**Background**

Feed, seed and flour mills still stack many of their filled bags by hand. Farm-supply co-operatives and a state grain-reserve agency want to replace that work. They buy by open tender and maintain the machines themselves. They need a palletizing robot arm on its own pedestal, with a gripper for bags.

**Goals**

- Carry 140 kg at the tool flange, gripper included, at a reach of 2,850 mm. Bags weigh up to 50 kg.
- Handle bags up to 380 mm wide and 100 to 200 mm thick.
- Place bag centres 1,500 to 2,300 mm from the swing axis, 150 to 2,000 mm above the floor, through a full turn with no dead sector.
- Stack 500 bags an hour.
- Pick from roller conveyors (40 mm rollers at 70 mm pitch) that slope up to 8° along the arm, and lay bags flat.
- Keep hold of the bag if air or power fails.

**Constraints**

- 600 robots a year, at a works cost of at most €32,000 each without the control cabinet.
- Floor space 1,200 × 1,200 mm; at most 2,100 kg complete, for the mills' fork-lifts.
- Dusty halls at 0 to 40 °C; sacks are porous and dusty.
- ISO 10218-1, including a means to limit the swing to suit the cell. Tool flange to ISO 9409-1-125-6-M10.
- Power comes from the maker's present cabinet: 200 V servo supply and 90 V for brakes. Air is at 6 bar.
- Mill fitters must be able to change any motor without taking the arm apart, and to regrease the gearboxes from outside.
- The maker is a foundry with a machine shop. It can't cut bevel gears, and has two fitters and one hoist for each robot.

---

**Getting 140 kg out to 2,850 mm**

The first question is where the weight of the drives sits. In a plain serial arm the elbow's motor and reducer ride on the elbow. A drive of the size I need weighs about 86 kg, and the shoulder would carry the payload at its full distance: 140 × 9.81 × 2.65 = 3.6 kN m. I put both drives at the shoulder instead, facing each other in the turret's cheeks. One turns the lower arm. The other turns a 400 mm crank, and a rear link as long as the lower arm (1,120 mm) passes its motion to the elbow. The crank then holds the forearm's attitude, so the payload acts on the shoulder drive as if it hung at the elbow: 140 × 9.81 × 1.12 = 1.5 kN m.

The forearm is 1,590 mm long, with its axis 130 mm above the elbow pivot. With the arms opened to 150°, the lower arm 75° forward and the forearm 15° below level, the flange's axis stands 2,890 mm from the swing axis.

A bag's underside hangs about 0.8 m below the pitch axis, so a 2,000 mm stack needs that axis at 2,800 mm. At 2,300 mm out, the arm lifts it at most 1,549 mm above the shoulder, which is 720 mm above the base. The base must therefore stand at least 530 mm up. I choose 920 mm, which leaves 390 mm to carry a bag over the stack. A solid concrete plinth of that height and 800 mm square would weigh 1.4 t and break the mass limit. A welded frame of eight 76.2 mm square posts between two octagons of tube weighs about 580 kg with its plates.

**Keeping bags level**

Levelling rods would hold the flange level for nothing, but they can't tilt it for a sloping conveyor, and they add pivots in the dust. I use a driven pitch axis with 10° either way.

Motors at the wrist would be simplest. The two weigh 24 kg together, and would add 24 × 2.85² = 195 kg m² to the swing at full reach. They go behind the elbow and drive two concentric shafts through the forearm. The price is six mitre gears, which we buy because we can't cut them. The outer tube turns at 1,800 rpm, and its first whirling speed is about 3,200 rpm. The inner shaft turns at 2,010 rpm. On hinged ends it would whirl at about 2,360, so it gets two bearings at each end to stiffen it. The aluminium forearm grows about 0.4 mm more than the steel shafts over 30 °C. The front bearing therefore locates them and the rear one slides.

**What each axis has in hand**

I take 80% efficiency and the reducer's rating where that is lower. The amplifier gives each main motor 42 of the 44 A behind its 36 N m, which leaves 34.4.

- Swing: 34.4 N m × 146 × 0.8 = 4.0 kN m, and 10 kN m at peak. Payload and arm make about 2,080 kg m² at full reach, so a quarter turn takes about 1.2 s.
- Shoulder and elbow: 34.4 × 176 × 0.8 = 4.84 kN m, just under the reducers' 4.9. With the estimated weights of the arm, they need at most 4.77 and 3.75.
- Pitch: the motor could give 1,350 N m, but the reducer is rated at 600. At 140°/s and full reach, 140 kg hung 0.55 m below the axis pulls outward with 1,310 N m. That is under the 1,500 peak but far over the rating, so the controller slows such moves.
- Flange: 400 N m turns a load of 9 kg m² at 45 rad/s².

The reducers' own bearings carry the first three joints and the wrist; a ball bearing steadies the far side of the lower arm, and another that of the pitch axis. The elbow turns on two 30212 taper roller bearings, and each end of the link on two 30207s. The crank's peak of 12 kN m puts 12/0.4/sin 26° = 68 kN in the link at its flattest angle.

**Iron near the shoulder, aluminium beyond the elbow**

At 600 a year patterns pay, and we own the foundry. Turret, lower arm, crank, link and elbow housing are ductile iron. An iron lower arm of about 130 kg costs the shoulder only 130 × 9.81 × 0.55 = 0.7 kN m, so dearer aluminium isn't worth its price there. The base is grey iron, the cheapest. Forearm and wrist are A356-T6, since the same forearm in iron would weigh 2.6 times as much out where it counts. Payload and wrist bend the forearm's tube with 2.5 kN m, which gives 13 MPa where its 146 mm outside begins. The castings have draft, cored hollows and 3 to 4 mm of stock on their machined faces.

The cost aim also settles the drives: one servo size for the three main axes, one reducer type for shoulder and elbow, and one servo size for the wrist. The long shafts are drawn tube with turned ends welded in, which spares long bars and deep bores.

**A full turn with a hard stop**

A fixed stop would cost a sector as wide as itself and the dog. I let a 36 mm dog under the turret tip a pivoted stop over against one of two horns on the base, 2.6° past each end of the full turn. Peak torque puts 10,000/0.285 = 35 kN on the dog. At its full 45 mm lever that is 345 MPa in bending. After a crash, dog and stop are renewed. Four tapped seats on the base take blocks that limit the swing to suit the cell.

The harness coils on an acetal sheet inside the base and rises through an 86 mm pipe in the hollow swing reducer. It is clamped on both sides of each main joint. Air and signals run inside the forearm, loop round the wrist and enter a rotary feed-through at the flange.

**Holding a sack that leaks dust**

Suction cups lose their grip on porous, dusty cloth, so the gripper is a pair of forks. Each has eight 15.9 mm stainless tines at the rollers' 70 mm pitch, which leaves 7 mm beside each roller. Shut, the tips stand 85 mm apart. The swing arms leave 426 mm between them. A pressing plate on a guided cylinder leaves 80 to 230 mm above the tines. Each jaw's cylinder pulls 1,680 N on a 138 mm lever, which is 230 N m, and locks mechanically when drawn in.

**Building and servicing it**

The wrist's tilting part, the gripper, the swing reducer and the connector plate are built on the bench. The hoist then lifts base, swing reducer and turret in turn. Crank and lower arm go between the cheeks as one piece, and the shoulder reducers enter from outside through 330 mm bores. The one hoist is then holding arm and crank, so a trial build must show whether two fitters can bring in each 52 kg reducer or need a stand. Elbow housing, link, forearm, shafts and wrist follow, then the harness, and last the gripper. Every motor comes off backwards with its pinion once the arm is propped.

**Check against the brief**

- 140 kg: not yet shown at rest. The shoulder needs 4.77 of 4.84 kN m, a thin margin that hangs on my estimated weights, so the arm's parts must be weighed, and lightened if they use it up. A 50 kg bag leaves 90 for the gripper, which must be weighed too. The load is moved fast only as far as the pitch reducer's rating allows. Strength is to be tested. With a wall of 11 mm I estimate ±47 MPa in the forearm in a hard cycle, against about 60 that the alloy endures. That factor of 1.3 is too small for a casting with a load overhead, so the tube's wall is 16 mm thick. This raises its section modulus by 31% where the 146 mm outside begins and by 19% at the root, and leaves at most 47/1.19 = 39.5 MPa, a factor of 1.5. That sum shows no notch factor for the 9 mm fillet at the root, which has to be worked out before release. The wall's extra 6 kg cost the shoulder 6 × 9.81 × 1.12 = 66 N m.
- Reach: met, 2,890 mm.
- Stacking zone: met. The tines' undersides reach 2,390 mm at 2,300 out and 2,530 at 1,500; the low corners lie within the joint limits.
- Full turn: not shown yet. The stop as drawn leaves 2.6° past each end, but the buffers that it still needs take 89 mm or more at the dog's 285 mm radius, which is 18°, and must be placed so that the turn stays whole.
- 500 bags an hour: to be tested. Two swings of 1.2 s, four lifts of 0.8 s and two grips of 0.5 s make 6.6 s, or 545 an hour, if the pitch reducer's limit allows it. Such a lift turns the elbow axis by up to 36°, with a peak of 2 × 36/0.8 = 90°/s, so the axis's cap at that speed doesn't slow it; longer lifts will lose time.
- Bag sizes, rollers and 8° slope: met by geometry; grip on real sacks to be tested.
- Air or power failure: without air, the jaws' end locks hold the bag. Without power, five spring brakes close on the arm. The shoulder's must hold 4,770/176 = 27 N m, a torque that the motor's specification must still demand. A jaw valve that springs back could drop the bag or, piped the other way, shut open jaws on a fitter's hands. Both jaws therefore have valves with two coils and a detent, which stay as last switched; to be tested with a 50 kg bag.
- Floor space: met, 1,040 mm wide and 1,067 deep with the connector box, which leaves 133 mm for the cabinet's plugs and cables. Higher up, the shoulder's motors span 1,150 mm and sweep a wider circle as the arm turns.
- Mass: met. The budget is 1,720 kg; pedestal, gripper and forearm run about 130 over their share, so I expect 1,850.
- Tool flange: met, with six M10 threads on a 125 mm circle, 160 mm outside and an 80 mm recess. Swing limits: missed. The base has the seats, but the blocks that go on them are still to be designed. They must come with the robot. The loaded arm at 140°/s brings ½ × 2,080 × 2.44² = 6.2 kJ, but the dog's 750 MPa steel yields right through at about 35 × 1.7 × 750/345 = 129 kN, and would have to bend 6,200/129 = 48 mm, more than it stands out. The swing's stop and the blocks must therefore get crushable buffers for that energy. At 70 kN, which the dog bears without yielding, they need 6,200/70 = 89 mm of travel, and twice that if the motor still pushes with its 35 kN. Where that travel fits without costing the full turn has to be worked out, and a test must show that the buffers hold the arm. The rest of ISO 10218-1 is to be tested with the cabinet.
- Supply: met, by motors and brakes for 200 V and 90 V and cylinders for 6 bar.
- Dust and temperature: lip seals at the turning joints; to be tested.
- Motor changes: met. Greasing: six inlets reach the gear chambers, two of them between the turret's cheeks; how well the flange reducer is fed through its input side is to be tested. The elbow's and link's bearings are packed at assembly and have no nipple.
- Cost: not costed. Iron castings, shared drives and tube shafts serve it, but every part must be priced against the €32,000 before release.

Two weak spots remain. The end buffers catch the loaded elbow axis only up to an estimated 115°/s, and its motor could drive it at 135. The servo amplifier therefore caps this axis at 90°/s, where it carries (90/115)² = 61% of the energy that I think they can take; the longest lifts take more time for it. The buffers must be tested at that speed, and nothing but the settings of amplifier and controller prevents a faster run. So either the buffers must be enlarged to take (135/115)² = 1.38 times as much energy as now, or the cabinet must get a safety-rated limit on this speed. The web of the lower arm's second leg is hard to feed in the mould, and I want the first castings X-rayed there.

The model that follows has neither the swing's blocks nor the buffers for them and the stop, and they hold up its release.

design.py (build123d, millimetres) builds the pieces and their assembly, and ends with product, the parts list, where each made piece names the folder of its shop programs. Its other words: bodies: what moves as one, the first standing still; joins: how the copies of a body hold; joints: a tree, each at 0 in the pose drawn; stops: copies that meet at the end of a range; loops: pins that close a linkage; couples: gears, screws, belts and cables; followers: pushed along until they touch; order: each copy with the way it comes from, and how far; show: about six seconds of the product at work; stands: false if it is held, hung or bolted down; mounted: what a wall, door or bench holds; yearly: how many are made in a year; spec: the ratings, loads, sizes and flows of such a product; drives: what moves each axis; tools: tool points with their payload; harnesses: wires and cables with their ends, holds and runs, cut to length. Part 1 of 5:

FILE: design.py
"""Five-axis palletizing robot, 140 kg at 2,850 mm reach, on a pedestal and with a fork gripper for bags."""
import functools
import math
from typing import NamedTuple

from build123d import *


X, Y, Z = Vector(1, 0, 0), Vector(0, 1, 0), Vector(0, 0, 1)
STANDING = (Align.CENTER, Align.CENTER, Align.MIN)
STOCK = 4  # machining stock on castings
LEAD_IN = 0.5  # chamfer on seats, spigots and shaft ends
EDGE_BREAK, FLAME_EDGE_BREAK = 0.3, 2  # chamfers on the cut edges that a hand meets
PITCH = {3: 0.5, 4: 0.7, 5: 0.8, 6: 1, 8: 1.25, 10: 1.5, 12: 1.75, 16: 2, 20: 2.5}
CLEARANCE = {3: 3.2, 4: 4.5, 5: 5.5, 6: 6.6, 8: 9, 10: 11, 12: 13.5, 16: 17.5, 20: 22}
GROOVE_WIDE, GROOVE_DEEP, O_RING_CORD = 4, 2.3, 3
O_RINGS = {"Pipe O-ring": 100, "Swing carrier O-ring": 340, "Swing case O-ring": 448, "Carrier O-ring": 205, "Case O-ring": 273, "Motor O-ring": 125, "Wrist O-ring": 115,
           "Neck O-ring": 83, "Sleeve O-ring": 50}
CIRCLIPS = {25: (23.9, 1.2, 1.3, 3, 4.4), 50: (47, 2, 2.15, 5.1, 6.9)}  # DIN 471: groove, thickness, groove width, width of ring and of lugs
FLOAT = 0.5  # room at each side of a bearing ring that slides in its seat
HEAD = {3: 5.5, 4: 7, 5: 8.5, 6: 10, 8: 13, 10: 16, 12: 18, 16: 24, 20: 30}
SOCKET = {3: 2.5, 4: 3, 5: 4, 6: 5, 8: 6, 10: 8, 12: 10, 16: 14, 20: 17}


def along(point, z, x=None):
    """The place at a point whose own z axis looks along z."""
    return Location(Plane(point, x_dir=x or (Y if abs(z.X) > 0.9 else X - z * z.X), z_dir=z))


def at(place, *point):
    return (place * Pos(*point)).position


def way(place, direction):
    return at(place, direction) - place.position


def ring(centre, axis, d, angles, first=0):
    """Points on a bolt circle: at the given angles, or so many at even steps."""
    u, v = (Y, Z) if axis.X else (X, Z) if axis.Y else (X, Y)
    angles = [first + 360 * k / angles for k in range(angles)] if isinstance(angles, int) else angles
    return [Vector(centre) + (u * math.cos(math.radians(a)) + v * math.sin(math.radians(a))) * (d / 2) for a in angles]


def grid(xs, ys, zs):
    return [Vector(x, y, z) for x in xs for y in ys for z in zs]


def both(size):
    return -size, size


class Cut(NamedTuple):
    """A machined feature at each of the points; out looks out of the metal.
    face: a flat of diameter d (or d by more). bore, step: a seat with or without lead-in (more is a longer one). spigot: a boss left standing in a flat of diameter more.
    back: a flange's far side, between the diameters d and more. groove: for an O-ring of bore d. drill, ream, sink (flat bottom), tap (more is a fine pitch): holes."""
    kind: str
    points: list
    out: Vector
    d: float
    depth: float = 0
    more: float = 0


class Bolts(NamedTuple):
    """Socket screws of one joint. The points lie in the joint's face, and out looks toward the heads."""
    d: int
    length: int
    grip: float
    points: list
    out: Vector

    def moved(self, place):
        return self._replace(points=[at(place, p) for p in self.points], out=way(place, self.out))

    def tapped(self, depth=None):
        return Cut("tap", self.points, self.out, self.d, depth or math.ceil(self.length - self.grip + 2 * PITCH[self.d]))

    def cleared(self, sunk=0):
        holes = [Cut("drill", [p + self.out * self.grip for p in self.points], self.out, CLEARANCE[self.d], self.grip + 1)]
        return [Cut("sink", [p + self.out * (self.grip + sunk) for p in self.points], self.out, int(HEAD[self.d]) + 2, sunk)] * bool(sunk) + holes

    def places(self, *frames):
        return [frame * along(p + self.out * self.grip, self.out) for frame in frames for p in self.points]


class Round(NamedTuple):
    """A turned piece: its outside, its bore, the grooves in its outside and the reliefs in its bore as steps (diameter, from z, to z)."""
    outside: tuple
    inside: tuple = ()
    grooves: tuple = ()
    reliefs: tuple = ()

    def contour(self, inner=False):
        """The (radius, z) points of one side, with a lead-in on every outer corner."""
        steps, side, points = self.inside if inner else self.outside, -1 if inner else 1, []
        for k, (d, z0, z1) in enumerate(steps):
            for z, end, other in ((z0, 1, k - 1), (z1, -1, k + 1)):
                free = side * (d - steps[other][0]) > 4 * LEAD_IN if 0 <= other < len(steps) else True
                points += [(d / 2 - side * LEAD_IN, z), (d / 2, z + end * LEAD_IN)][::end] if free else [(d / 2, z)]
        return points or [(0, self.outside[0][1]), (0, self.outside[-1][2])]


class Gear(NamedTuple):
    module: float
    teeth: int
    z0: float
    z1: float
    pressure: float = 20
    backlash: float = 0.15

    @property
    def radius(self):
        return self.module * self.teeth / 2

    @property
    def blank(self):
        return self.module * (self.teeth + 2), self.z0, self.z1


class Key(NamedTuple):
    """A parallel key to DIN 6885, with the depth of its seats in shaft and hub."""
    wide: float
    high: float
    long: float
    in_shaft: float
    in_hub: float


class Clamp(NamedTuple):
    """A block clamp of two like halves with rubber liners. It stands on z = 0, and its bores (x, diameter) run along y."""
    long: float
    high: float
    bores: tuple
    screws: Bolts
    wide: float = 30


class Angle(NamedTuple):
    """A bent bracket. Its foot rises along z and is bolted on; its leg runs along x, and carries a cable clamp under its end."""
    leg: float
    foot: float
    wide: float
    screws: Bolts

    @property
    def clamp_on(self):
        return along((self.leg - 17, 0, 0), -Z, Y)


def clip_groove(d, z, toward=1):
    """The groove for a circlip that bears on the face at z."""
    return CIRCLIPS[d][0], *sorted((z, z + toward * CIRCLIPS[d][2]))


def ring_groove(bore, z):
    """The groove for an O-ring that seals in a bore."""
    return bore - 2 * GROOVE_DEEP, z - GROOVE_WIDE / 2, z + GROOVE_WIDE / 2


def zero_mark(place):
    """One of the two reamed holes that take the mastering gauge's pins when their axis stands at zero."""
    return Cut("ream", [place.position], way(place, Z), 6, 8)


# ---- Axes ----
SHOULDER_OUT, SHOULDER_UP = 240, 720
ARM_LONG = 1120
FOREARM_LONG, FOREARM_UP = 1590, 130
FLANGE_DOWN = 215
CRANK_LONG, CRANK_DROP = 400, 4
ARM_ANGLE, FOREARM_ANGLE = 38, 30.5  # forward of upright, and below level
ARM_RANGE, FOREARM_RANGE, TILT_RANGE = (-55, 100), (-17, 95), 10

# ---- Cable clamps, in the sizes of DIN 3015 groups 5, 4 and 2D, and their bracket ----
HOSE_D, SIGNAL_D, MOTOR_CABLE_D, CONDUIT_D, LINES_ASIDE = 8, 4.8, 11, 23, 14.5
TRUNK_CLAMP = Clamp(71, 58, ((0, 34),), Bolts(6, 55, 46, grid(both(26), [0], [0]), Z))
ARM_CLAMP = Clamp(59, 42, ((0, 22),), Bolts(6, 40, 30, grid(both(20), [0], [0]), Z))
TWIN_CLAMP = Clamp(53, 26, tuple(zip(both(LINES_ASIDE), (HOSE_D, SIGNAL_D))), Bolts(6, 25, 19, [Vector()], Z))
ANGLE_THICK, ANGLE_BEND = 4.76, 5
CLAMP_BRACKET = Angle(105, 38, 72, Bolts(6, 16, ANGLE_THICK, grid([0], both(24), [27]), X))
CLAMP_BRACKET_CUTS = [clamp.screws.moved(CLAMP_BRACKET.clamp_on).tapped() for clamp in (TRUNK_CLAMP, TWIN_CLAMP)]

# ---- Pedestal ----
FLOOR_PLATE, FLOOR_THICK = 1040, 25.4
TOP_PLATE, TOP_THICK = 800, 37  # faced after welding
RAIL_WIDE, RAIL_HIGH, RAIL_MITRE, TUBE_WALL, TUBE_CORNER = 76.2, 101.6, 22.5, 6.35, 9.5
RAIL_OUT, RAIL_HALF = 345, 235  # corners of the octagon, on the rails' middle
POST, POST_WALL, POST_CORNER, POST_LONG, POST_ASIDE = 76.2, 9.525, 14, 655, 180
CORNER_RAIL_HALF = (RAIL_OUT - RAIL_HALF) / math.sqrt(2)
RAIL_LEVELS = (FLOOR_THICK, FLOOR_THICK + RAIL_HIGH + POST_LONG)
PEDESTAL_HIGH = RAIL_LEVELS[1] + RAIL_HIGH + TOP_THICK
ANCHORS = [p for p in grid((-470, 0, 470), (-470, 0, 470), [FLOOR_THICK]) if p.X or p.Y]
FLOOR_CUTS = [Cut("drill", ANCHORS, Z, 22, FLOOR_THICK + 1)]

# ---- Base and swing axis; heights from the base's mounting face ----
FOOT, FOOT_CORNER, FOOT_HIGH, BASE_WIDE, BASE_HIGH, BASE_WALL = 610, 40, 35, 560, 180, 20
DECK_RING_UNDER, DECK_UNDER, CARRIER_SEAT, CARRIER_SEAT_D = 134, 150, 185, 410
DUCT_ON, DUCT = along((0, 215, 86), Y), (244, 116)  # from the connector box into the base
BOX_WIDE, BOX_HIGH, BOX_FRONT, BOX_BACK, BOX_MIDDLE, BOX_WALL = 530, 262, 325, 500, 137, 14
BOX_WINDOW = (420, 170)
TABLE_UNDER, TABLE_TOP, TABLE_D = 285, 336, 580
PILOT_LONG, PILOT_LEAD_IN, BEARING_LEAD_IN = 22, 2, 1.5  # the reducer's pilot centres the turret before the centre bearing meets its seat
SWING_MOTOR_SEAT, SWING_MOTOR_ANGLE, DOME_TOP = 399, 204, 396
CENTRE_GEAR_SEAT, CENTRE_BEARING_AT = 320, 356
CENTRE_TEETH, SWING_TEETH, SWING_RATIO = Gear(2.5, 104, 0, 26), Gear(2.5, 32, 47, 80), 45
SWING_MOTOR_AT = ring((0, 0, SWING_MOTOR_SEAT), Z, 2 * (CENTRE_TEETH.radius + SWING_TEETH.radius), [SWING_MOTOR_ANGLE])[0]
BASE_BOLTS = Bolts(20, 65, 33, grid(both(275), both(220), [0]) + grid(both(220), both(275), [0]), Z)
SWING_CARRIER_BOLTS = Bolts(16, 120, 90, ring((0, 0, CARRIER_SEAT), Z, 300, 16, 11.25), Z)
SWING_CASE_ANGLES = [4.5 + 9 * k for k in (*range(-4, 4), *range(18, 12, -1), 25, 26)]  # where a driver passes the cheeks and the swing motor
SWING_CASE_BOLTS = Bolts(16, 80, 50, ring((0, 0, TABLE_UNDER), Z, 478, SWING_CASE_ANGLES), Z)
PIPE_SEAT = CARRIER_SEAT - 6
PIPE_SCREWS = Bolts(6, 25, 12, ring((0, 0, 0), Z, 122, 4, 45), Z)
CENTRE_GEAR_SCREWS = Bolts(8, 30, 17, ring((0, 0, 0), Z, 156, 6), Z)
CENTRE_GEAR_CUTS = CENTRE_GEAR_SCREWS.cleared(CENTRE_TEETH.z1 - CENTRE_GEAR_SCREWS.grip)
PIPE = Round(((138, 0, 12), (100, 12, 232)), ((86, 0, 232),))  # its flange centres the reducer
CENTRE_GEAR = Round((CENTRE_TEETH.blank, (128, CENTRE_TEETH.z1, 36), (120.03, 36, 52)), ((130.05, 0, 5), (106, 5, 52)))
SWING_CARRIER = Round(((400, 0, 40), (416, 40, 80), (400, 80, 113)), ((138.1, 0, 20), (112, 20, 70), (150.1, 70, 90), (140.1, 90, 113)))
SWING_CASE = Round(((510, 7, 100), (439.9, 100, 100 + PILOT_LONG)), ((400.1, 7, 39.95), (416.1, 39.95, 80.05), (400.1, 80.05, 100 + PILOT_LONG)))
SWING_INPUT = Round(((150, 70.05, 89.95), (140, 89.95, 115), (180, 115, 135), (130, 135, 139)), ((106, 70.05, 139),))
MOTOR_BOLTS = Bolts(12, 40, 20, ring((0, 0, 0), Z, 200, 4, 45), -Z)
SWING_MOTOR_ON = along(SWING_MOTOR_AT, -Z, -X)
PANEL_ON, PANEL, PANEL_THICK = along((0, BOX_BACK, BOX_MIDDLE), Y, -X), (480, 230), 4.76
PANEL_SEAT, PANEL_SEAT_CORNER = (PANEL[0] + 8, PANEL[1] + 8), 12
PANEL_SCREWS = Bolts(6, 12, PANEL_THICK, grid((-225, -75, 75, 225), both(100), [0]), Z)
PLUGS_AT, PLUG_HOLE = grid(both(35), [-30], [0]), (36, 86)  # heavy-duty housings, size 16B
POWER_PLUG_AT, POWER_PLUG_HOLE = Vector(-155, -10), (36, 113)  # size 24B
PANEL_PLUGS = [*[(p, PLUG_HOLE) for p in PLUGS_AT], (POWER_PLUG_AT, POWER_PLUG_HOLE)]
PLUG_FIXINGS = {hole: grid(both(16), both(hole[1] / 2 + 8.5), [0]) for _, hole in PANEL_PLUGS}
PLUG_SCREWS = Bolts(4, 8, 4, [p + q + Z * PANEL_THICK for p, hole in PANEL_PLUGS for q in PLUG_FIXINGS[hole]], Z)
TOOL_SOCKET_AT, AIR_INLET_AT, BATTERY_AT, BOARD_AT = Vector(-35, 50), Vector(-95, -30), Vector(150, 0), Vector(55, 55)
EARTH_STUD, LOCK_WASHER, EARTH_NUTS_AT = Bolts(6, 20, PANEL_THICK, [Vector(-100, 30)], Z), 0.7, (-5.9, -11.9)  # the earth wire's lug lies between the nuts
BATTERY_SCREWS = Bolts(4, 8, 4, [BATTERY_AT + q for q in grid([0], both(78), [PANEL_THICK])], Z)
BOARD, BOARD_THICK, STANDOFF_LONG = (60, 40), 1.6, 10
BOARD_ON = along(BOARD_AT + Z * (PANEL_THICK - STANDOFF_LONG), -Z)
BOARD_SCREWS = Bolts(3, 6, BOARD_THICK, grid(both(25), both(15), [0]), Z)
PANEL_CUTS = [PLUG_SCREWS.tapped(), BATTERY_SCREWS.tapped(), Cut("drill", BOARD_SCREWS.moved(Pos(BOARD_AT)).points, -Z, 4.2, 6),
              Cut("tap", [TOOL_SOCKET_AT, AIR_INLET_AT], -Z, 16, 7, 1)]
BASE_DOWEL, BASE_DOWELS = Round(((16, 0, 40),)), [Vector(250, 250) * side for side in (-1, 1)]
GLIDE_SHEET, GLIDE_THICK = (490, 490, 150), 3.18  # the harness's coil slides on it
GLIDE_SCREWS = Bolts(6, 12, GLIDE_THICK, ring((0, 0, 0), Z, 540, 4, 45), Z)
TOP_CUTS = [BASE_BOLTS.tapped(TOP_THICK + 5), GLIDE_SCREWS.tapped(), Cut("ream", BASE_DOWELS, Z, 15.98, 21)]
STOP_SEAT, STOP_SEAT_CORNER, STOP_SEATS_ON = (40, 86), 16, [Rot(0, 0, 45 + 90 * k) * Pos(288, 0, CARRIER_SEAT) for k in range(4)]  # for the blocks that limit the swing to suit the cell, ISO 10218-1
# The dog tips the swing stop over and drives it against a horn of the base, 2.6 degrees past each end of the full turn.
# The swing's peak torque puts 35 kN and 345 MPa on the dog; in a crash it bends first, and is renewed with the stop
DOG_D, DOG_SEATED, DOG_OUT, DOG_LUG = 36, 50, 45, (100, 76, 65)
SWING_DOG, SWING_DOG_ON = Round(((DOG_D - 0.02, -DOG_OUT, DOG_SEATED),)), Rot(0, 0, -90) * Pos(285, 0, TABLE_UNDER)
DOG_LUG_ON, DOG_LUG_CORNER = SWING_DOG_ON * Pos((DOG_LUG[1] - DOG_LUG[0]) / 2, 0, 0), 36
DOG_BOLT = Bolts(12, 35, 13, [Z * DOG_SEATED], Z)
SWING_STOP, SWING_STOP_THICK, SWING_STOP_LEAN = (86, 32), 25.4, 40
STOP_PIVOT_ON, STOP_PIVOT_LONG = along((0, 297.5, 178), Y, Z), 40
SWING_STOP_THREAD = Cut("tap", [Vector()], Z, 12, SWING_STOP_THICK + 4)
HORN_OUTLINE = [(-18, -118, 0), (54, -92, 8), (54, 92, 8), (-18, 118, 0)]  # from the pivot: up, aside, corner radius
ZERO_PIN, ZERO_PIN_AT = Round(((10, 0, 95),)), ring((0, 0, TABLE_UNDER), Z, 524, [-70])[0]
DRAIN_ON, DRAIN_FROM = along((280, 0, 160), X), Vector(80, 0, CARRIER_SEAT)  # old grease leaves under the reducer
DRAIN_CUTS = [Cut("tap", [DRAIN_ON.position], X, 20, 14, 1.5), Cut("drill", [DRAIN_ON.position], X, 17.5, DRAIN_ON.position.X - DRAIN_FROM.X), Cut("drill", [DRAIN_FROM], Z, 10, 24)]
BASE_BRACKET_ON = along((0, 192, 102), Z, Y)
BASE_EARTHS_ON, BASE_STUD = [along((x, BOX_FRONT + BOX_WALL + 8, 182), Y) for x in (150, 90, -60)], (6, 25)  # for the supply's earth, the connector plate's strap and the screens
BASE_EARTH_THREADS = Cut("tap", [seat.position for seat in BASE_EARTHS_ON], Y, 6, 12)
BASE_CUTS = [
    Cut("face", [(0, 0, 0)], -Z, FOOT + 4, more=FOOT + 4), SWING_CARRIER_BOLTS.tapped(),
    Cut("face", [(0, 0, CARRIER_SEAT)], Z, 420), Cut("bore", [(0, 0, CARRIER_SEAT)], Z, 138.1, CARRIER_SEAT - PIPE_SEAT),
    Cut("groove", [(0, 0, PIPE_SEAT)], Z, O_RINGS["Pipe O-ring"], GROOVE_DEEP), PIPE_SCREWS.moved(Pos(0, 0, PIPE_SEAT)).tapped(), Cut("ream", BASE_DOWELS, -Z, 16.03, 22),
    Cut("face", [seat.position for seat in STOP_SEATS_ON], Z, 96), Cut("tap", [at(seat, 0, y, 0) for seat in STOP_SEATS_ON for y in both(24)], Z, 16, 22),
    zero_mark(Pos(ZERO_PIN_AT.X, ZERO_PIN_AT.Y, BASE_HIGH)), Cut("sink", [at(seat, 0, 0, 2) for seat in BASE_EARTHS_ON], Y, 26, 2), Cut("sink", [at(STOP_PIVOT_ON, 0, 0, STOP_PIVOT_LONG + 1.5)], Y, 26, 2),
    Cut("face", [PANEL_ON.position], Y, BOX_WIDE, more=BOX_HIGH), PANEL_SCREWS.moved(PANEL_ON).tapped(), *BASE_BOLTS.cleared(2),
]
BASE_HOLES = [*DRAIN_CUTS, BASE_EARTH_THREADS, CLAMP_BRACKET.screws.moved(BASE_BRACKET_ON).tapped(), Cut("drill", [at(STOP_PIVOT_ON, 0, 0, STOP_PIVOT_LONG - FLOAT)], Y, 16.5, STOP_PIVOT_LONG)]

# ---- Shoulder drives; z runs inward from the carrier's face ----
CARRIER_FACE, CHEEK_IN, CHEEK_OUT, CHEEK_D = 230, 165, 240, 410
MOTOR_SEAT, CASE_SEAT = -45, 85
PLATE_D, PLATE_BACK, PLATE_BOSS = 400, -28, 272
PLATE_SEAT = CARRIER_FACE - CHEEK_OUT
INPUT_TEETH, PLANET_TEETH, REDUCER_PINS = Gear(1.5, 18, 103, 127), Gear(1.5, 72, 108, 122), 44
PLANETS_AT = ring((0, 0, 0), Z, 2 * (INPUT_TEETH.radius + PLANET_TEETH.radius), 3)
PLATE_BOLTS = Bolts(12, 40, 16, ring((0, 0, PLATE_SEAT), Z, 366, 16, 11.25), -Z)
CARRIER_BOLTS = Bolts(12, 50, 32, ring((0, 0, 0), Z, 230, [22.5 + 120 * group + 15 * k for group in range(3) for k in range(6)]), -Z)
CASE_BOLTS = Bolts(12, 60, 40, ring((0, 0, CASE_SEAT), Z, 297, 16, 11.25), -Z)
CARRIER = Round(((252, 0, 45), (165, 45, 80), (252, 80, 105)), ((130, 0, 6), (56, 6, 105)))
CASE = Round(((270, 10, 45), (320, 45, CASE_SEAT), (269.98, CASE_SEAT, 100)), ((252.1, 10, 45.05), (173.4, 45.05, 79.95), (252.1, 79.95, 100)))  # with its pins and the rims of both cycloid discs
CRANKSHAFT = Round(((30, 20, 45), (38, 45, 80), (30, 80, 126)))
INPUT_PINION = Round(((50, -33, 45), (22.5, 45, 103), INPUT_TEETH.blank), ((35.02, -33, 34), (11, 34, 127)), reliefs=((42, 17, 23),))  # the keyway's slotting tool runs out in the relief
SWING_PINION = Round(((56, 7, 47), SWING_TEETH.blank), ((35.02, 7, 80),))
END_WASHER, SEAL_WASHER = Round(((44, 0, 5),), ((11, 0, 5),)), (10.7, 16, 1.5)
MOTOR_KEY, MOTOR_KEY_AT = Key(10, 8, 45, 5, 3.3), 37
PLATE_DRAIN = Vector(96, 0, MOTOR_SEAT)  # grease that enters at the hub crosses the reducer and leaves here
GAUGE_PADS_ON = [along((0, y, PLATE_BACK - 4), -Z) for y in both(183)]  # seats for the mastering gauge
GAUGE_THREADS = Cut("tap", [at(seat, x, 0, 0) for seat in GAUGE_PADS_ON for x in both(10)], -Z, 5, 8)
PLATE_CUTS = [
    Cut("spigot", [(0, 0, 0)], Z, 129.98, 5, 342), Cut("spigot", [(0, 0, PLATE_SEAT)], Z, 329.98, -PLATE_SEAT, PLATE_D + 4),
    Cut("face", [(0, 0, MOTOR_SEAT)], -Z, PLATE_BOSS + 4), Cut("bore", [(0, 0, MOTOR_SEAT)], -Z, 114.35, 8), Cut("bore", [(0, 0, MOTOR_SEAT + 8)], -Z, 72, 17),
    Cut("tap", [PLATE_DRAIN], -Z, 10, 12, 1), Cut("drill", [PLATE_DRAIN], -Z, 9, 1 - MOTOR_SEAT),
    *CARRIER_BOLTS.cleared(13), MOTOR_BOLTS.moved(Pos(0, 0, MOTOR_SEAT)).tapped(), *PLATE_BOLTS.cleared(2),
]


def drive_on(side, x=None):
    """Where a shoulder drive sits on the axis: side -1 moves the lower arm, side 1 the crank."""
    return along((0, side * CARRIER_FACE, 0), Y * -side, x)


class Motor(NamedTuple):
    square: float
    corner: float
    flange: float
    body: float
    long: float
    spigot: float
    shaft: float
    shoulder: float
    reach: float
    end_thread: int
    cap_rim: float = 17


BIG_MOTOR = Motor(174, 46, MOTOR_BOLTS.grip, 255, 300, 114.3, 35, 7, 79, 10)
SWING_MOTOR = BIG_MOTOR._replace(long=350, cap_rim=80)  # the upright motor has a deep cap
WRIST_MOTOR = Motor(130, 38, 14, 175, 215, 110, 24, 23, 62, 8)

# ---- Turret: z, rear x, front x, half width, rear and front corner radius ----
TURRET_ROWS = [(298, -200, 282, 212, 90, 200), (345, -192, 336, 228, 85, 165), (400, -160, 380, 236, 75, 125), (480, -100, 414, 238, 60, 90),
               (560, -55, 430, 238, 45, 60), (640, -10, 436, 238, 35, 42), (720, 40, 438, 238, 30, 32)]
TURRET_WALL, SILL_HIGH, TOE_SOLID_TO = 28, 425, -125
TOE_RELIEF = [(-230, 150, 0), (-160, 150, 0), (-98, 196, 20), (-124, 250, 0), (-230, 250, 0)]  # x, y, corner radius
SHOULDER_ON = Pos(SHOULDER_OUT, 0, SHOULDER_UP)
CHEEK_HOLE_AT, CHEEK_HOLE = (150, 485), 50
SIDE_PADS = ((232, 412, 90, 100), (40, 395, 80, 70))  # seats of the fork-lift brackets: x, z, wide, high
PAD_FACE = 245
SIDE_RIB, CLIP_PAD = (136, 366, 120, 14), (78, 462, 40, 26)  # x, z, wide, high
CAM_LUG_ON = Pos(362, 0, 335)  # for the cam of the user's zone switch
SWING_VENT = Pos(168, -90, 470)
BUFFER = (63, 20, 10)  # diameter, height, stud
BUFFERS_ON = SHOULDER_ON * Rot(0, ARM_RANGE[1], 0) * along((203, -48, 175), -X)
BUFFERS_AT = grid(both(40), [0], [0])
BUFFER_RIB = [(276, 325), (300, 325), (378, 415), (410, 465), (338, 478)]  # x, z
# An end buffer takes 1,000 J in 25 mm, with 90 kN at most; that is 19 to 23 kN m, under the 24.5 kN m that a reducer bears for a moment
END_BUFFER, OVERRUN, LEDGE_WIDE, LEDGE_THICK, LEDGE_REACH = (80, 50, 12), 4, 80, 40, 112
ARM_LUG_ON, CRANK_LUG_ON, CRANK_BACK_ON = Pos(-210, -108, 88), Rot(0, 8, 0) * Pos(210, 108, -35), Pos(-260, 108, -56) * Rot(0, 5, 0)  # faces that meet the end buffers
STOPS_ON = [SHOULDER_ON * Rot(0, angle, 0) * face * Pos(0, 0, -OVERRUN - END_BUFFER[1])
            for angle, face in ((ARM_RANGE[0], ARM_LUG_ON), (FOREARM_RANGE[1] - CRANK_DROP, CRANK_LUG_ON), (FOREARM_RANGE[0] - CRANK_DROP, CRANK_BACK_ON))]
BUFFER_SEATS = [BUFFERS_ON * Pos(p) for p in BUFFERS_AT]
MARKS_ON = Rot(0, 70, 0)  # the zero marks of both shoulder axes look forward and up
BRACKET_THICK, BRACKET_WIDE, BRACKET_BEND = 6.35, 72, 8
BRACKET_FOOT, BRACKET_HIGH, BRACKET_ARM, BRACKET_LEAN = 110, 120, 72, 50
BRACKET_ON, BRACKET_KNEE = Pos(23, 0, 420), Pos(0, 0, BRACKET_HIGH) * Rot(0, BRACKET_LEAN, 0)
PIPE_CLAMP_ON, KNEE_CLAMP_ON = along((0, 0, 32), -X), BRACKET_KNEE * along((0, 0, BRACKET_ARM - 16), -X)
BRACKET_CUTS = [TRUNK_CLAMP.screws.moved(PIPE_CLAMP_ON).tapped(), ARM_CLAMP.screws.moved(KNEE_CLAMP_ON).tapped()]
BRACKET_SCREWS = Bolts(6, 16, BRACKET_THICK, grid((70, 95), [0], [0]), Z)
TURRET_EARTH = EARTH_STUD._replace(grip=BRACKET_THICK, points=[Vector(42, 0, BRACKET_THICK)], out=-Z)
SWING_GREASE = along((-192, -166, 372), -Y)
CONDUIT_CLAMP_ON = along((-178, 62, 425), Z, Y)  # keeps the swing motor's conduit under the crank
TURRET_HOLES = [*[Cut("tap", [seat.position], way(seat, Z), stud, 20) for seats, (_, _, stud) in ((BUFFER_SEATS, BUFFER), (STOPS_ON, END_BUFFER)) for seat in seats],
                *[cut for port, deep in ((SWING_GREASE, 70), (SWING_VENT, 100)) for cut in (Cut("tap", [port.position], way(port, Z), 10, 10, 1), Cut("drill", [port.position], way(port, Z), 9, deep))],
                Cut("drill", [(SWING_VENT.position.X, SWING_VENT.position.Y, TABLE_UNDER + PILOT_LONG + STOCK)], -Z, 9, 65),
                *[zero_mark(SHOULDER_ON * MARKS_ON * Pos(0, y, CHEEK_D / 2)) for y in both(185)], Cut("tap", [at(CAM_LUG_ON, 0, 0, -24)], -Z, 16, 28), ARM_CLAMP.screws.moved(CONDUIT_CLAMP_ON).tapped()]
TURRET_CUTS = [
    Cut("face", [(0, 0, TABLE_UNDER)], -Z, TABLE_D + 4), Cut("bore", [(0, 0, TABLE_UNDER)], -Z, 440, PILOT_LONG + 2, PILOT_LEAD_IN), *SWING_CASE_BOLTS.cleared(2),
    Cut("face", [(0, 0, CENTRE_BEARING_AT)], -Z, 180), Cut("bore", [(0, 0, CENTRE_BEARING_AT)], -Z, 150.03, 17, BEARING_LEAD_IN),
    Cut("face", [SWING_MOTOR_AT], Z, 184, more=184), Cut("bore", [SWING_MOTOR_AT], Z, 114.35, 10), Cut("bore", [(0, 0, DOME_TOP)], Z, 120, 14), MOTOR_BOLTS.moved(SWING_MOTOR_ON).tapped(),
    Cut("face", [at(BRACKET_ON, 82, 0, 0)], Z, 64, more=44), BRACKET_SCREWS.moved(BRACKET_ON).tapped(),
    Cut("face", [SWING_DOG_ON.position], -Z, DOG_LUG[0]), Cut("bore", [SWING_DOG_ON.position], -Z, DOG_D, DOG_SEATED), *DOG_BOLT.moved(SWING_DOG_ON).cleared(2), Cut("ream", [ZERO_PIN_AT], -Z, 9.98, 13),
    *[cut for side in (-1, 1) for cut in (
        Cut("face", [at(SHOULDER_ON, Y * side * CHEEK_OUT)], Y * side, CHEEK_D + 2), Cut("bore", [at(SHOULDER_ON, Y * side * CHEEK_OUT)], Y * side, 330, 37),
        PLATE_BOLTS.moved(SHOULDER_ON * drive_on(side, -Z)).tapped(), Cut("bore", [(CHEEK_HOLE_AT[0], side * PAD_FACE, CHEEK_HOLE_AT[1])], Y * side, CHEEK_HOLE, 40),
        Cut("tap", [Vector(x, side * PAD_FACE, z) + p for x, z, w, h in SIDE_PADS for p in grid(both(w / 2 - 18), [0], both(h / 2 - 18))], Y * side, 10, 14),
        Cut("tap", [Vector(CLIP_PAD[0] + x, side * PAD_FACE, CLIP_PAD[1]) for x in both(9)], Y * side, 6, 10))],
]

# ---- Lower arm: z, rear x, front x, right y, left y ----
ARM_ROWS = [(10, -158, 162, -143, 48), (110, -146, 174, -143, 48), (200, -124, 179, -143, 48), (255, -100, 182, -143, 62), (325, -66, 187, -142, 128), (400, -36, 194, -140, 140),
            (500, -13, 203, -133, 133), (600, -8, 204, -124, 124), (700, -12, 190, -118, 118), (800, -26, 166, -120, 120), (900, -48, 136, -136, 136),
            (1000, -68, 106, -151, 151), (1120, -84, 84, -153, 153), (1162, -73, 73, -153, 153), (1188, -50, 50, -153, 153), (1201, -22, 22, -153, 153)]
ARM_ROOM = [(110, -132, 160, -130, 35), (200, -110, 166, -130, 35), (268, -80, 170, -130, 52), (338, -46, 175, -129, 118), (400, -22, 181, -127, 127), (500, 0, 190, -120, 120),
            (600, 5, 191, -111, 111), (700, 1, 177, -105, 105), (800, -13, 152, -106, 106), (900, -30, 120, -117, 117), (975, -44, 76, -127, 127), (1022, -44, 50, -124, 124), (1050, -25, 28, -98, 98)]  # it ends in a dome under the ears' bearings
ARM_EDGE, ARM_PARTING = 16, -28
FORK_IN, FORK_OUT, EAR_D = 100, 155, 160
FORK_SLOTS = ((-230, 800, 90), (20, 1015, 45))  # through the rear wall and the front wall: from x, floor, corner radius
HUB_D, HUB_FACE, HUB_BACK, DOME_D, DOME_FACE, DOME_ROOM = 330, CARRIER_FACE - CASE_SEAT, 105, 290, 72, 88
LEG_IN, LEG_OUT, LEG_D = 15, 50, 176
RETAINER_D, RETAINER_HOLE, RETAINER_THICK = 168, 114, 4.76
RETAINER_ON = along((0, LEG_OUT, 0), Y)
RETAINER_SCREWS = Bolts(6, 16, RETAINER_THICK, ring((0, 0, 0), Z, 148, 6), Z)
LUG_IN, LUG_OUT, ELBOW_SEAL_AT, ELBOW_CONE_AT = 55, 95, 103, 116
CAP_SCREWS = Bolts(6, 16, 4, ring((0, 0, 0), Z, 135, 6), Z)
STUB_FLOOR = LUG_OUT - 16
STUB = Round(((54.99, STUB_FLOOR + 1, LUG_OUT), (70, LUG_OUT, ELBOW_CONE_AT), (60.02, ELBOW_CONE_AT, 138)))  # its bolts clamp its shoulder on the lug
STUB_BOLTS = Bolts(12, 80, STUB.outside[-1][2] - STUB_FLOOR, ring((0, 0, STUB_FLOOR), Z, 32, 4, 45), Z)
STUB_CUTS = [*STUB_BOLTS.cleared(), Cut("tap", [Z * STUB.outside[-1][2]], Z, 10, 24), Cut("drill", [Z * STUB.outside[0][1]], -Z, 11, 36)]  # a jacking screw draws it with its cone
STUBS_ON = [along((0, 0, 0), Y * side) for side in (-1, 1)]
CAP = Round(((109.9, -14.75, 0), (EAR_D, 0, 10)), ((98, -14.75, -2), (0, -2, 10)))
ELBOW_SHIM = (90, 109.9, 0.5)  # picked at assembly to set the preload
CAP_CUTS = CAP_SCREWS.cleared(6)
ARM_CLAMPS_ON = [along((31, ARM_PARTING, 190), -X), along((108, 20, 860), -X)]
HUB_GREASE = {-1: along((100, -58, -50), Y), 1: along((110, DOME_FACE, 0), -Y)}
ARM_MARK_ON = MARKS_ON * Pos(0, -123, 182)
ARM_HOLES = [zero_mark(ARM_MARK_ON), *[ARM_CLAMP.screws.moved(seat).tapped() for seat in ARM_CLAMPS_ON]]


def hub_cuts(side):
    face, wall = [(0, side * HUB_FACE, 0)], DOME_ROOM - abs(HUB_GREASE[side].position.Y)
    return [Cut("face", face, Y * side, HUB_D + 4), Cut("bore", face, Y * side, 270, 17), CASE_BOLTS.moved(drive_on(side)).tapped(), Cut("tap", [at(HUB_GREASE[side], 0, 0, -wall)], Y * side, 10, wall + 3, 1)]


def ear_on(side, y=0):
    return along((0, side * y, ARM_LONG), Y * side)


ARM_CUTS = [
    *hub_cuts(-1), Cut("face", [RETAINER_ON.position], Y, LEG_D + 2), Cut("bore", [RETAINER_ON.position], Y, 125.04, 22 + 2 * FLOAT), RETAINER_SCREWS.moved(RETAINER_ON).tapped(),
    *[cut for side in (-1, 1) for cut in (
        Cut("face", [ear_on(side, FORK_OUT).position], Y * side, EAR_D + 6), Cut("bore", [ear_on(side, FORK_OUT).position], Y * side, 110, 42),
        Cut("step", [ear_on(side, FORK_OUT - 42).position], Y * side, 90, 10), CAP_SCREWS.moved(ear_on(side, FORK_OUT)).tapped())],
]

# ---- Crank, rear link and their pins ----
LINK_Y, EYE_D, EYE_HALF, CLEVIS_HALF = 100, 104, 30, 34
CRANK_CLEVIS, LEVER_CLEVIS = 110, 80  # from the pin to the slot's floor
CRANK_ROWS = [(-100, 80, 142, -76, 104), (-200, 74, 144, -61, 70), (-300, 46, 156, -52, 52), (-400, 43, 157, -47, 47), (-428, 43, 157, -38, 38), (-445, 43, 157, -15, 15)]  # x, y0, y1, z0, z1
LINK_ROWS = [(24, -44, 45), (90, -84, 4), (190, -121, -27), (280, -124, -30), (840, -124, -30), (930, -121, -27), (1030, -84, 4), (ARM_LONG - 24, -44, 45)]  # z, rear x, front x; the front runs out on each eye's rim
LINK_HALF, LINK_WEB, LINK_CORE = 27, 17, 60
PIN_SEAT, PIN_WASHER_AT, LINK_SHOULDER, LINK_CONE_AT = -32, -59, 3, 21.25  # from the link's middle
PIN = Round(((34.98, PIN_WASHER_AT + 1, LINK_CONE_AT), (49.98, LINK_CONE_AT, 58)))
PIN_COLLAR = Round(((49.98, PIN_SEAT, -LINK_CONE_AT),), ((35.05, PIN_SEAT, -LINK_CONE_AT),))
CONE_SPACER = Round(((43, -4.25, 3.75),), ((35.1, -4.25, 3.75),))
CONE_SHIM = (35.1, 45, 0.5)  # picked for each measured pair of bearings, to leave 0 to 0.05 of preload when the end screw clamps cones, spacer and shim solid
PIN_SCREW = Bolts(10, 25, 6, [Vector(0, 0, PIN_WASHER_AT + 1)], -Z)
CRANK_PIN_ON = along((-CRANK_LONG, LINK_Y, 0), Y)
LEVER_PIN_ON = Rot(0, -CRANK_DROP, 0) * CRANK_PIN_ON


def clevis_cuts(pin):
    return [Cut("bore", [at(pin, 0, 0, 57)], Y, 50, 25), Cut("sink", [at(pin, 0, 0, PIN_SEAT + 3)], Y, 49, 3),
            Cut("step", [at(pin, 0, 0, PIN_SEAT)], Y, 35, 31), Cut("face", [at(pin, 0, 0, PIN_WASHER_AT)], -Y, 60)]


CRANK_MARK_ON = Rot(0, CRANK_DROP, 0) * MARKS_ON * Pos(0, 93, 168)
CRANK_CUTS = [*hub_cuts(1), *clevis_cuts(CRANK_PIN_ON), Cut("face", [(0, 27, 0)], -Y, 96), Cut("spigot", [(0, LEG_OUT - FLOAT, 0)], -Y, 80.01, 22.5, 104)]

# ---- Elbow housing and forearm; x from the elbow pivot ----
HOUSING_ROWS = [(-149, 145, 50, 210, 26), (-98, 144, 52, 211, 32), (-58, 110, 62, 218, 55), (-10, 96, 62, 224, 72), (44, 96, 50, 228, 80)]  # x, half width, z0, z1, corner
LEVER_ROWS = [(-10, 57, 92, -56, 72), (-130, 54, 94, -68, 45), (-215, 46, 97, -72, 34), (-290, 43, 155, -75, 28), (-399, 43, 157, -75, 19), (-427, 43, 157, -66, 10), (-444, 43, 157, -43, -13)]
HAUNCH_ROWS = [(-215, 56, 88, 8), (-185, 50, 100, 10), (-150, 48, 118, 14), (-125, 54, 122, 20), (-90, 58, 90, 30)]  # spreads the lever's upper flank into the housing: x, y0, y1, underside
HAUNCH_TOP, HAUNCH_LEAN, COVE_TOP, COVE_R, THROAT_FLOOR, THROAT_R = 60, 8, 52, 10, 33, 16
HOUSING_BACK, HOUSING_FRONT, BULKHEAD, LUG_D = -145, 80, -88, 120
GEAR_ROOM = (216, 104)
FLANGE_R, FLANGE_CORNERS, FLANGE_THICK = 115, [(113, -21), (100, -46), (62, -102)], 19
WRIST_NECK, WRIST_FLANGE_D, WRIST_FLANGE_THICK, END_FLANGE_THICK = 170, 170, 18, 36
FOREARM_END = FOREARM_LONG - WRIST_NECK
TUBE_R, FOREARM_WALL = (73, 68), 16
ROOT_RISE, ROOT_LONG = 5, 60  # the tube's wall thickens toward the elbow's flange
HUMP_ROWS = [(1060, 30, 60), (1160, 42, 78), (1270, 50, 106), (1340, 52, 120), (1396, 52, 122)]  # x, half width, top
HUMP_ROOM = [(1070, 20, 48), (1160, 31, 66), (1270, 39, 94), (1340, 41, 108), (1380, 41, 110)]
RIB_ROWS = [(1120, 40, 44), (1190, 58, 58), (1280, 66, 64), (1400, 68, 66)]  # x, half width, half height
FOREARM_BOSSES, BOSS_TOP = (330, 480, 1020), 88
FOREARM_ON, WRIST_ON = Pos(0, 0, FOREARM_UP), Pos(FOREARM_LONG, 0, 0)
WASHERS = {10: (10.5, 20, 2), 12: (13, 24, 2.5)}  # ISO 7089, 300 HV
FOREARM_BOLTS = Bolts(12, 45, FLANGE_THICK + WASHERS[12][2], ring((HOUSING_FRONT, 0, 0), X, 196, (-60, -15, 15, 45, 75, 105, 135, 165, 195, 240)), X)
FOREARM_DOWELS = ring((HOUSING_FRONT, 0, 0), X, 196, (30, 150))
WRIST_BOLTS = Bolts(10, 45, WRIST_FLANGE_THICK + WASHERS[10][2], ring((-WRIST_NECK, 0, 0), X, 144, 8, 22.5), X)
WRIST_DOWELS = ring((-WRIST_NECK, 0, 0), X, 144, (90, 270))  # keep the pitch axis parallel to the elbow's
MOTOR_PLATE, MOTOR_PLATE_THICK = (290, 160), 20
MOTOR_PLATE_ON = along((HOUSING_BACK - MOTOR_PLATE_THICK, 0, 0), X, Z)
MOTOR_TEETH, TRANSFER_TEETH = Gear(2, 24, 0, 18), Gear(2, 46, 0, 16)
WRIST_MOTORS_AT = grid([0], both(MOTOR_TEETH.radius + TRANSFER_TEETH.radius), [0])
WRIST_MOTOR_BOLTS = Bolts(8, 25, WRIST_MOTOR.flange, ring((0, 0, 0), Z, 145, 4, 45), -Z)
MOTOR_PLATE_SCREWS = Bolts(8, 25, 11, grid(both(68), (-100, -40, 40, 100), [MOTOR_PLATE_THICK]), -Z)
MOTOR_PLATE_DOWELS = [Vector(68 * side, 70 * side, MOTOR_PLATE_THICK) for side in (-1, 1)]
ELBOW_GREASE = [along((-116, side * 150, FOREARM_UP), Y * side) for side in (1, -1)]  # inlet and outlet, with both meshes between them
ELBOW_BOSSES = [along((x, side * y, z), Y * side) for side in (-1, 1) for x, y, z in ((-8, 102, 155), (-75, 132, 182))]  # for the user's equipment
GLAND_ON = along((HOUSING_FRONT - 6, 0, -49), -X, Y)
OUTLETS_ON, OUTLETS_AT = along((1342, 56, 88), Y), grid(both(LINES_ASIDE), [0], [0])  # air, then signals
HUMP_BRACKET_ON = along(at(OUTLETS_ON, 0, TWIN_CLAMP.high / 2, 16), -Z, Y)
HATCH_ON, HATCH, HATCH_THICK, HAND_HOLE = Pos(1325, 0, 126), (136, 100), 4.76, (94, 56)
HATCH_SEAT, HATCH_SEAT_CORNER, HAND_HOLE_CORNER = (HATCH[0] - 6, HATCH[1] - 10), 8, 12
HATCH_SCREWS = Bolts(5, 16, HATCH_THICK, grid(both(55), both(35), [0]), Z)
GUARD_D, GUARD_WALL, GUARD_FROM, GUARD_TO = 63.5, 1.587, -52, FOREARM_END - 7  # keeps the tool lines off the drive tube
ELBOW_CLAMP_ON = along((-120, 20, 46), -Z, Y)
STAY_ON, STAY_LONG, STAY_WIDE = along((-MOTOR_PLATE[1] / 2, 0, MOTOR_PLATE_THICK), -X, -Z), 200, 60  # holds the harness under the wrist motors
STAY_CLAMP_ON = along((STAY_LONG - 17, 0, BRACKET_THICK), Z, Y)
STAY_CUTS = [ARM_CLAMP.screws.moved(STAY_CLAMP_ON).tapped()]
STAY_SCREWS = BRACKET_SCREWS._replace(points=grid([MOTOR_PLATE_THICK / 2], both(18), [0]))
MOTOR_PLATE_CUTS = [Cut("bore", WRIST_MOTORS_AT, -Z, 110.05, MOTOR_PLATE_THICK + 1), *MOTOR_PLATE_SCREWS.cleared(9), *[WRIST_MOTOR_BOLTS.moved(Pos(p)).tapped() for p in WRIST_MOTORS_AT],
                    Cut("ream", MOTOR_PLATE_DOWELS, Z, 10.02, 10), STAY_SCREWS.moved(STAY_ON).tapped()]
HOUSING_CUTS = [
    Cut("face", [(HOUSING_FRONT, 0, FOREARM_UP)], X, 250), Cut("bore", [(HOUSING_FRONT, 0, FOREARM_UP)], X, 150, 8), FOREARM_BOLTS.moved(FOREARM_ON).tapped(),
    Cut("ream", [at(FOREARM_ON, p) for p in FOREARM_DOWELS], X, 9.98, 16), Cut("ream", [at(FOREARM_ON * MOTOR_PLATE_ON, p) for p in MOTOR_PLATE_DOWELS], -X, 9.98, 16),
    Cut("face", [(HOUSING_BACK, 0, FOREARM_UP)], -X, MOTOR_PLATE[0] + 2, more=MOTOR_PLATE[1] + 2), Cut("step", [(BULKHEAD, 0, FOREARM_UP)], -X, 80.01, 18),  # the bearing slides here as the forearm warms
    Cut("step", [(HOUSING_BACK, 0, FOREARM_UP)], -X, 72, 89), MOTOR_PLATE_SCREWS.moved(FOREARM_ON * MOTOR_PLATE_ON).tapped(), *clevis_cuts(LEVER_PIN_ON),
    *[cut for stub in STUBS_ON for cut in (
        Cut("face", [at(stub, 0, 0, LUG_OUT)], way(stub, Z), 92), Cut("bore", [at(stub, 0, 0, LUG_OUT)], way(stub, Z), 55, LUG_OUT - STUB_FLOOR), STUB_BOLTS.moved(stub).tapped(28))],
]
HOUSING_HOLES = [*[cut for port in ELBOW_GREASE for cut in (Cut("tap", [port.position], way(port, Z), 10, 12, 1), Cut("drill", [port.position], way(port, Z), 9, 45))],
                 *[Cut("tap", [seat.position], way(seat, Z), 10, 14) for seat in ELBOW_BOSSES], ARM_CLAMP.screws.moved(ELBOW_CLAMP_ON).tapped(),
                 *[Cut("tap", grid((HOUSING_FRONT - 28, HOUSING_FRONT - 12), [y], [FOREARM_UP + z]), Vector(0, y, z).normalized(), 5, 8) for _, y, z in ring((0, 0, 0), X, 2 * FLANGE_R, both(6))]]
FOREARM_CUTS = [
    Cut("face", [(HOUSING_FRONT - 6, 0, 0)], -X, 162), Cut("spigot", [(HOUSING_FRONT, 0, 0)], -X, 149.9, 6, 246), Cut("back", [(HOUSING_FRONT + FLANGE_THICK, 0, 0)], X, 170, more=242),
    Cut("drill", FOREARM_BOLTS.points, -X, CLEARANCE[12], FLANGE_THICK + 1),
    Cut("ream", FOREARM_DOWELS, -X, 10.02, FLANGE_THICK + 1), Cut("tap", [GLAND_ON.position], -X, 25, 22, 1.5),
    Cut("face", [(FOREARM_END, 0, 0)], X, WRIST_FLANGE_D + 6), Cut("bore", [(FOREARM_END, 0, 0)], X, 100, 6), WRIST_BOLTS.moved(WRIST_ON).tapped(),
    Cut("ream", [at(WRIST_ON, p) for p in WRIST_DOWELS], X, 9.98, 12), CLAMP_BRACKET.screws.moved(HUMP_BRACKET_ON).tapped(),
    Cut("tap", grid(FOREARM_BOSSES, [0], [BOSS_TOP]), Z, 8, 12), Cut("face", [HATCH_ON.position], Z, HATCH[0], more=HATCH[1]), HATCH_SCREWS.moved(HATCH_ON).tapped(),
    Cut("tap", grid([FOREARM_END - END_FLANGE_THICK / 2], [WRIST_FLANGE_D / 2], both(14)), Y, 6, 8),
    Cut("sink", [at(OUTLETS_ON, p + Z * 2) for p in OUTLETS_AT], Y, 28, 2), Cut("tap", [at(OUTLETS_ON, p) for p in OUTLETS_AT], Y, 16, 18, 1),
    Cut("bore", [(HOUSING_FRONT - 6, 0, 0)], -X, GUARD_D + 0.3, 19), Cut("bore", [(FOREARM_END - 6, 0, 0)], X, GUARD_D + 0.3, 27),
]

# ---- Wrist; from the pitch axis ----
BARREL_D, BARREL_RIGHT, BARREL_LEFT, NECK_D = 126, -54, 72, 100
RIGHT_CHEEK, LEFT_CHEEK, RIGHT_CHEEK_R, LEFT_CHEEK_R = (-112, -64), (75, 105), 80, 97
BLOCK_HALF, BLOCK_UNDER, BLOCK_EDGE, GEAR_FLOOR = 82, -160, -125, -90
WAIST_HALF, WAIST_AT = 64, -98

UPPER_TEETH, LOWER_TEETH, PITCH_RATIO, FLANGE_RATIO = Gear(2, 60, 2, 16), Gear(2, 42, 2, 16), 80, 41
LOWER_SHAFT = -UPPER_TEETH.radius - LOWER_TEETH.radius
LARGE_MITRE, SMALL_MITRE = Gear(2.5, 30, 29, 62), Gear(2, 24, 19, 38)  # z from the cones' apex
MITRES = {"Hollow mitre gear": (LARGE_MITRE, 50.03, 62), "Large mitre gear": (LARGE_MITRE, 19.99, 44), "Small mitre gear": (SMALL_MITRE, 19.99, 32),  # teeth, bore, hub; the tight ones are shrunk on at 150 C
          "Input mitre gear": (SMALL_MITRE, 20.02, 32)}  # slips over its key, so that no press loads the flange reducer's bearings
SMALL_KEY, PINION_KEY, JAW_KEY = Key(6, 6, 14, 3.5, 2.8), Key(8, 7, 18, 4, 3.3), Key(8, 7, 28, 4, 3.3)
SLEEVE_FROM, SLEEVE_TO, LOWER_SLEEVE_SEAT = 39, 91, 74
CROSS_SPLINE, SPLINE_D, SPLINE_BORE = Gear(1, 23, SLEEVE_TO + 1, 111, 25, 0.04), 24.95, 21.4  # involute spline, centred on its flanks
# Both long shafts are tubes with a turned end welded into each; the inner one runs in two bearings at each end; z runs back from the pitch axis
TUBE_D, TUBE_BORE, SHAFT_D, SHAFT_BORE = 50.8, 44.45, 31.75, 28.575
TUBE_GEAR_AT, SHAFT_GEAR_AT = FOREARM_LONG + 120, FOREARM_LONG + 141  # rear faces
TUBE_FRONT_SEAT, TUBE_REAR_SEAT = LARGE_MITRE.z1 + 16, FOREARM_LONG - BULKHEAD - 16
NOSE_FROM, TUBES_FROM, TUBES_TO, SPIGOT = 40, 146, TUBE_GEAR_AT - 106, 12
SHAFT_BEARINGS_AT, SHAFT_SEALS_AT = (130, TUBE_GEAR_AT - 95, TUBE_GEAR_AT - 32), (60, TUBE_GEAR_AT - 22)
TUBE_CLIP_AT, SHAFT_CLIPS_AT = TUBE_GEAR_AT - 6, (SHAFT_GEAR_AT - 18, SHAFT_GEAR_AT - 4)
TAIL_SPLINE = CROSS_SPLINE._replace(z0=SHAFT_GEAR_AT - 22, z1=SHAFT_GEAR_AT)
TUBE_NOSE = Round(((50.02, NOSE_FROM, TUBE_FRONT_SEAT), (55, TUBE_FRONT_SEAT, TUBES_FROM), (44.4, TUBES_FROM, TUBES_FROM + SPIGOT)),
                  ((37, NOSE_FROM, SHAFT_BEARINGS_AT[0] + 7), (34, SHAFT_BEARINGS_AT[0] + 7, TUBES_FROM + SPIGOT)))
TUBE_TAIL = Round(((44.4, TUBES_TO - SPIGOT, TUBES_TO), (55, TUBES_TO, TUBE_REAR_SEAT), (50.01, TUBE_REAR_SEAT, TUBE_GEAR_AT)),
                  ((34, TUBES_TO - SPIGOT, SHAFT_BEARINGS_AT[1] - 3), (37, SHAFT_BEARINGS_AT[1] - 3, TUBE_GEAR_AT)), (clip_groove(50, TUBE_CLIP_AT),))
SHAFT_NOSE = Round(((20.01, SMALL_MITRE.z0, NOSE_FROM + 9), (25.01, NOSE_FROM + 9, SHAFT_BEARINGS_AT[0] + 7), (28.53, SHAFT_BEARINGS_AT[0] + 7, TUBES_FROM + 2 * SPIGOT)),
                   grooves=(clip_groove(25, SHAFT_BEARINGS_AT[0], -1),))
SHAFT_TAIL = Round(((28.53, TUBES_TO - 2 * SPIGOT, SHAFT_BEARINGS_AT[1]), (25.01, SHAFT_BEARINGS_AT[1], TAIL_SPLINE.z0 - 13), (20.4, TAIL_SPLINE.z0 - 13, TAIL_SPLINE.z0), (SPLINE_D, TAIL_SPLINE.z0, TAIL_SPLINE.z1)),
                   grooves=(clip_groove(25, SHAFT_CLIPS_AT[0], -1), clip_groove(25, SHAFT_CLIPS_AT[1])))
BEARING_SPACER = Round(*[((d, SHAFT_BEARINGS_AT[1] + 7, SHAFT_BEARINGS_AT[2]),) for d in (29, 25.2)])
TUBE_KEYS, MITRE_KEY_AT = (52, TUBE_GEAR_AT - 19), 29
MOTOR_PINION = Round((MOTOR_TEETH.blank, (40, 18, 40)), ((24.02, 0, 40),))
PINION_WASHER = Round(((32, 0, 3),), ((9, 0, 3),))
TUBE_GEAR = Round((TRANSFER_TEETH.blank, (62, 16, 32)), ((70, 0, 6), (50.03, 6, 32)))  # slips on over its key
SHAFT_GEAR = Round((TRANSFER_TEETH.blank, (34, 16, 18)), ((40, 0, 4), (SPLINE_BORE, 4, 18)))
UPPER_GEAR = Round(((34, 0, 2), UPPER_TEETH.blank, (38, 16, 18), (35.01, 18, 25)), ((SPLINE_BORE, 0, 25),))  # floats on its spline, and runs in a bearing in the cover
LOWER_GEAR = Round(((34, 0, 2), LOWER_TEETH.blank), ((SPLINE_BORE, 0, 16),))
SNAP_RING_D, SNAP_RING_AT, SNAP_RING_THICK = 86.6, 11.8, 1.7  # on the neck bearing, which alone locates both drive shafts
NECK_STEP = LARGE_MITRE.z1 + SNAP_RING_AT
NECK_SEAL_AT, NECK_RING_AT, TUBE_SEAL_AT, SLEEVE_RING_AT = 90, 100, TUBE_REAR_SEAT - 11, 48
NECK_SLEEVE = Round(((87.9, NECK_STEP + SNAP_RING_THICK, WRIST_NECK + 6),), ((80.2, NECK_STEP + SNAP_RING_THICK, 80), (72, 80, WRIST_NECK + 6)), (ring_groove(88, NECK_RING_AT),))
SLEEVE_BORE = ((42, SLEEVE_FROM, SLEEVE_FROM + 12), (36, SLEEVE_FROM + 12, SLEEVE_TO - 12), (42, SLEEVE_TO - 12, SLEEVE_TO))
UPPER_SLEEVE = Round(((54.98, SLEEVE_FROM, 54), (84, 54, 60), (60, 60, 72), (55.02, 72, SLEEVE_TO)), SLEEVE_BORE, (ring_groove(55, SLEEVE_RING_AT),))
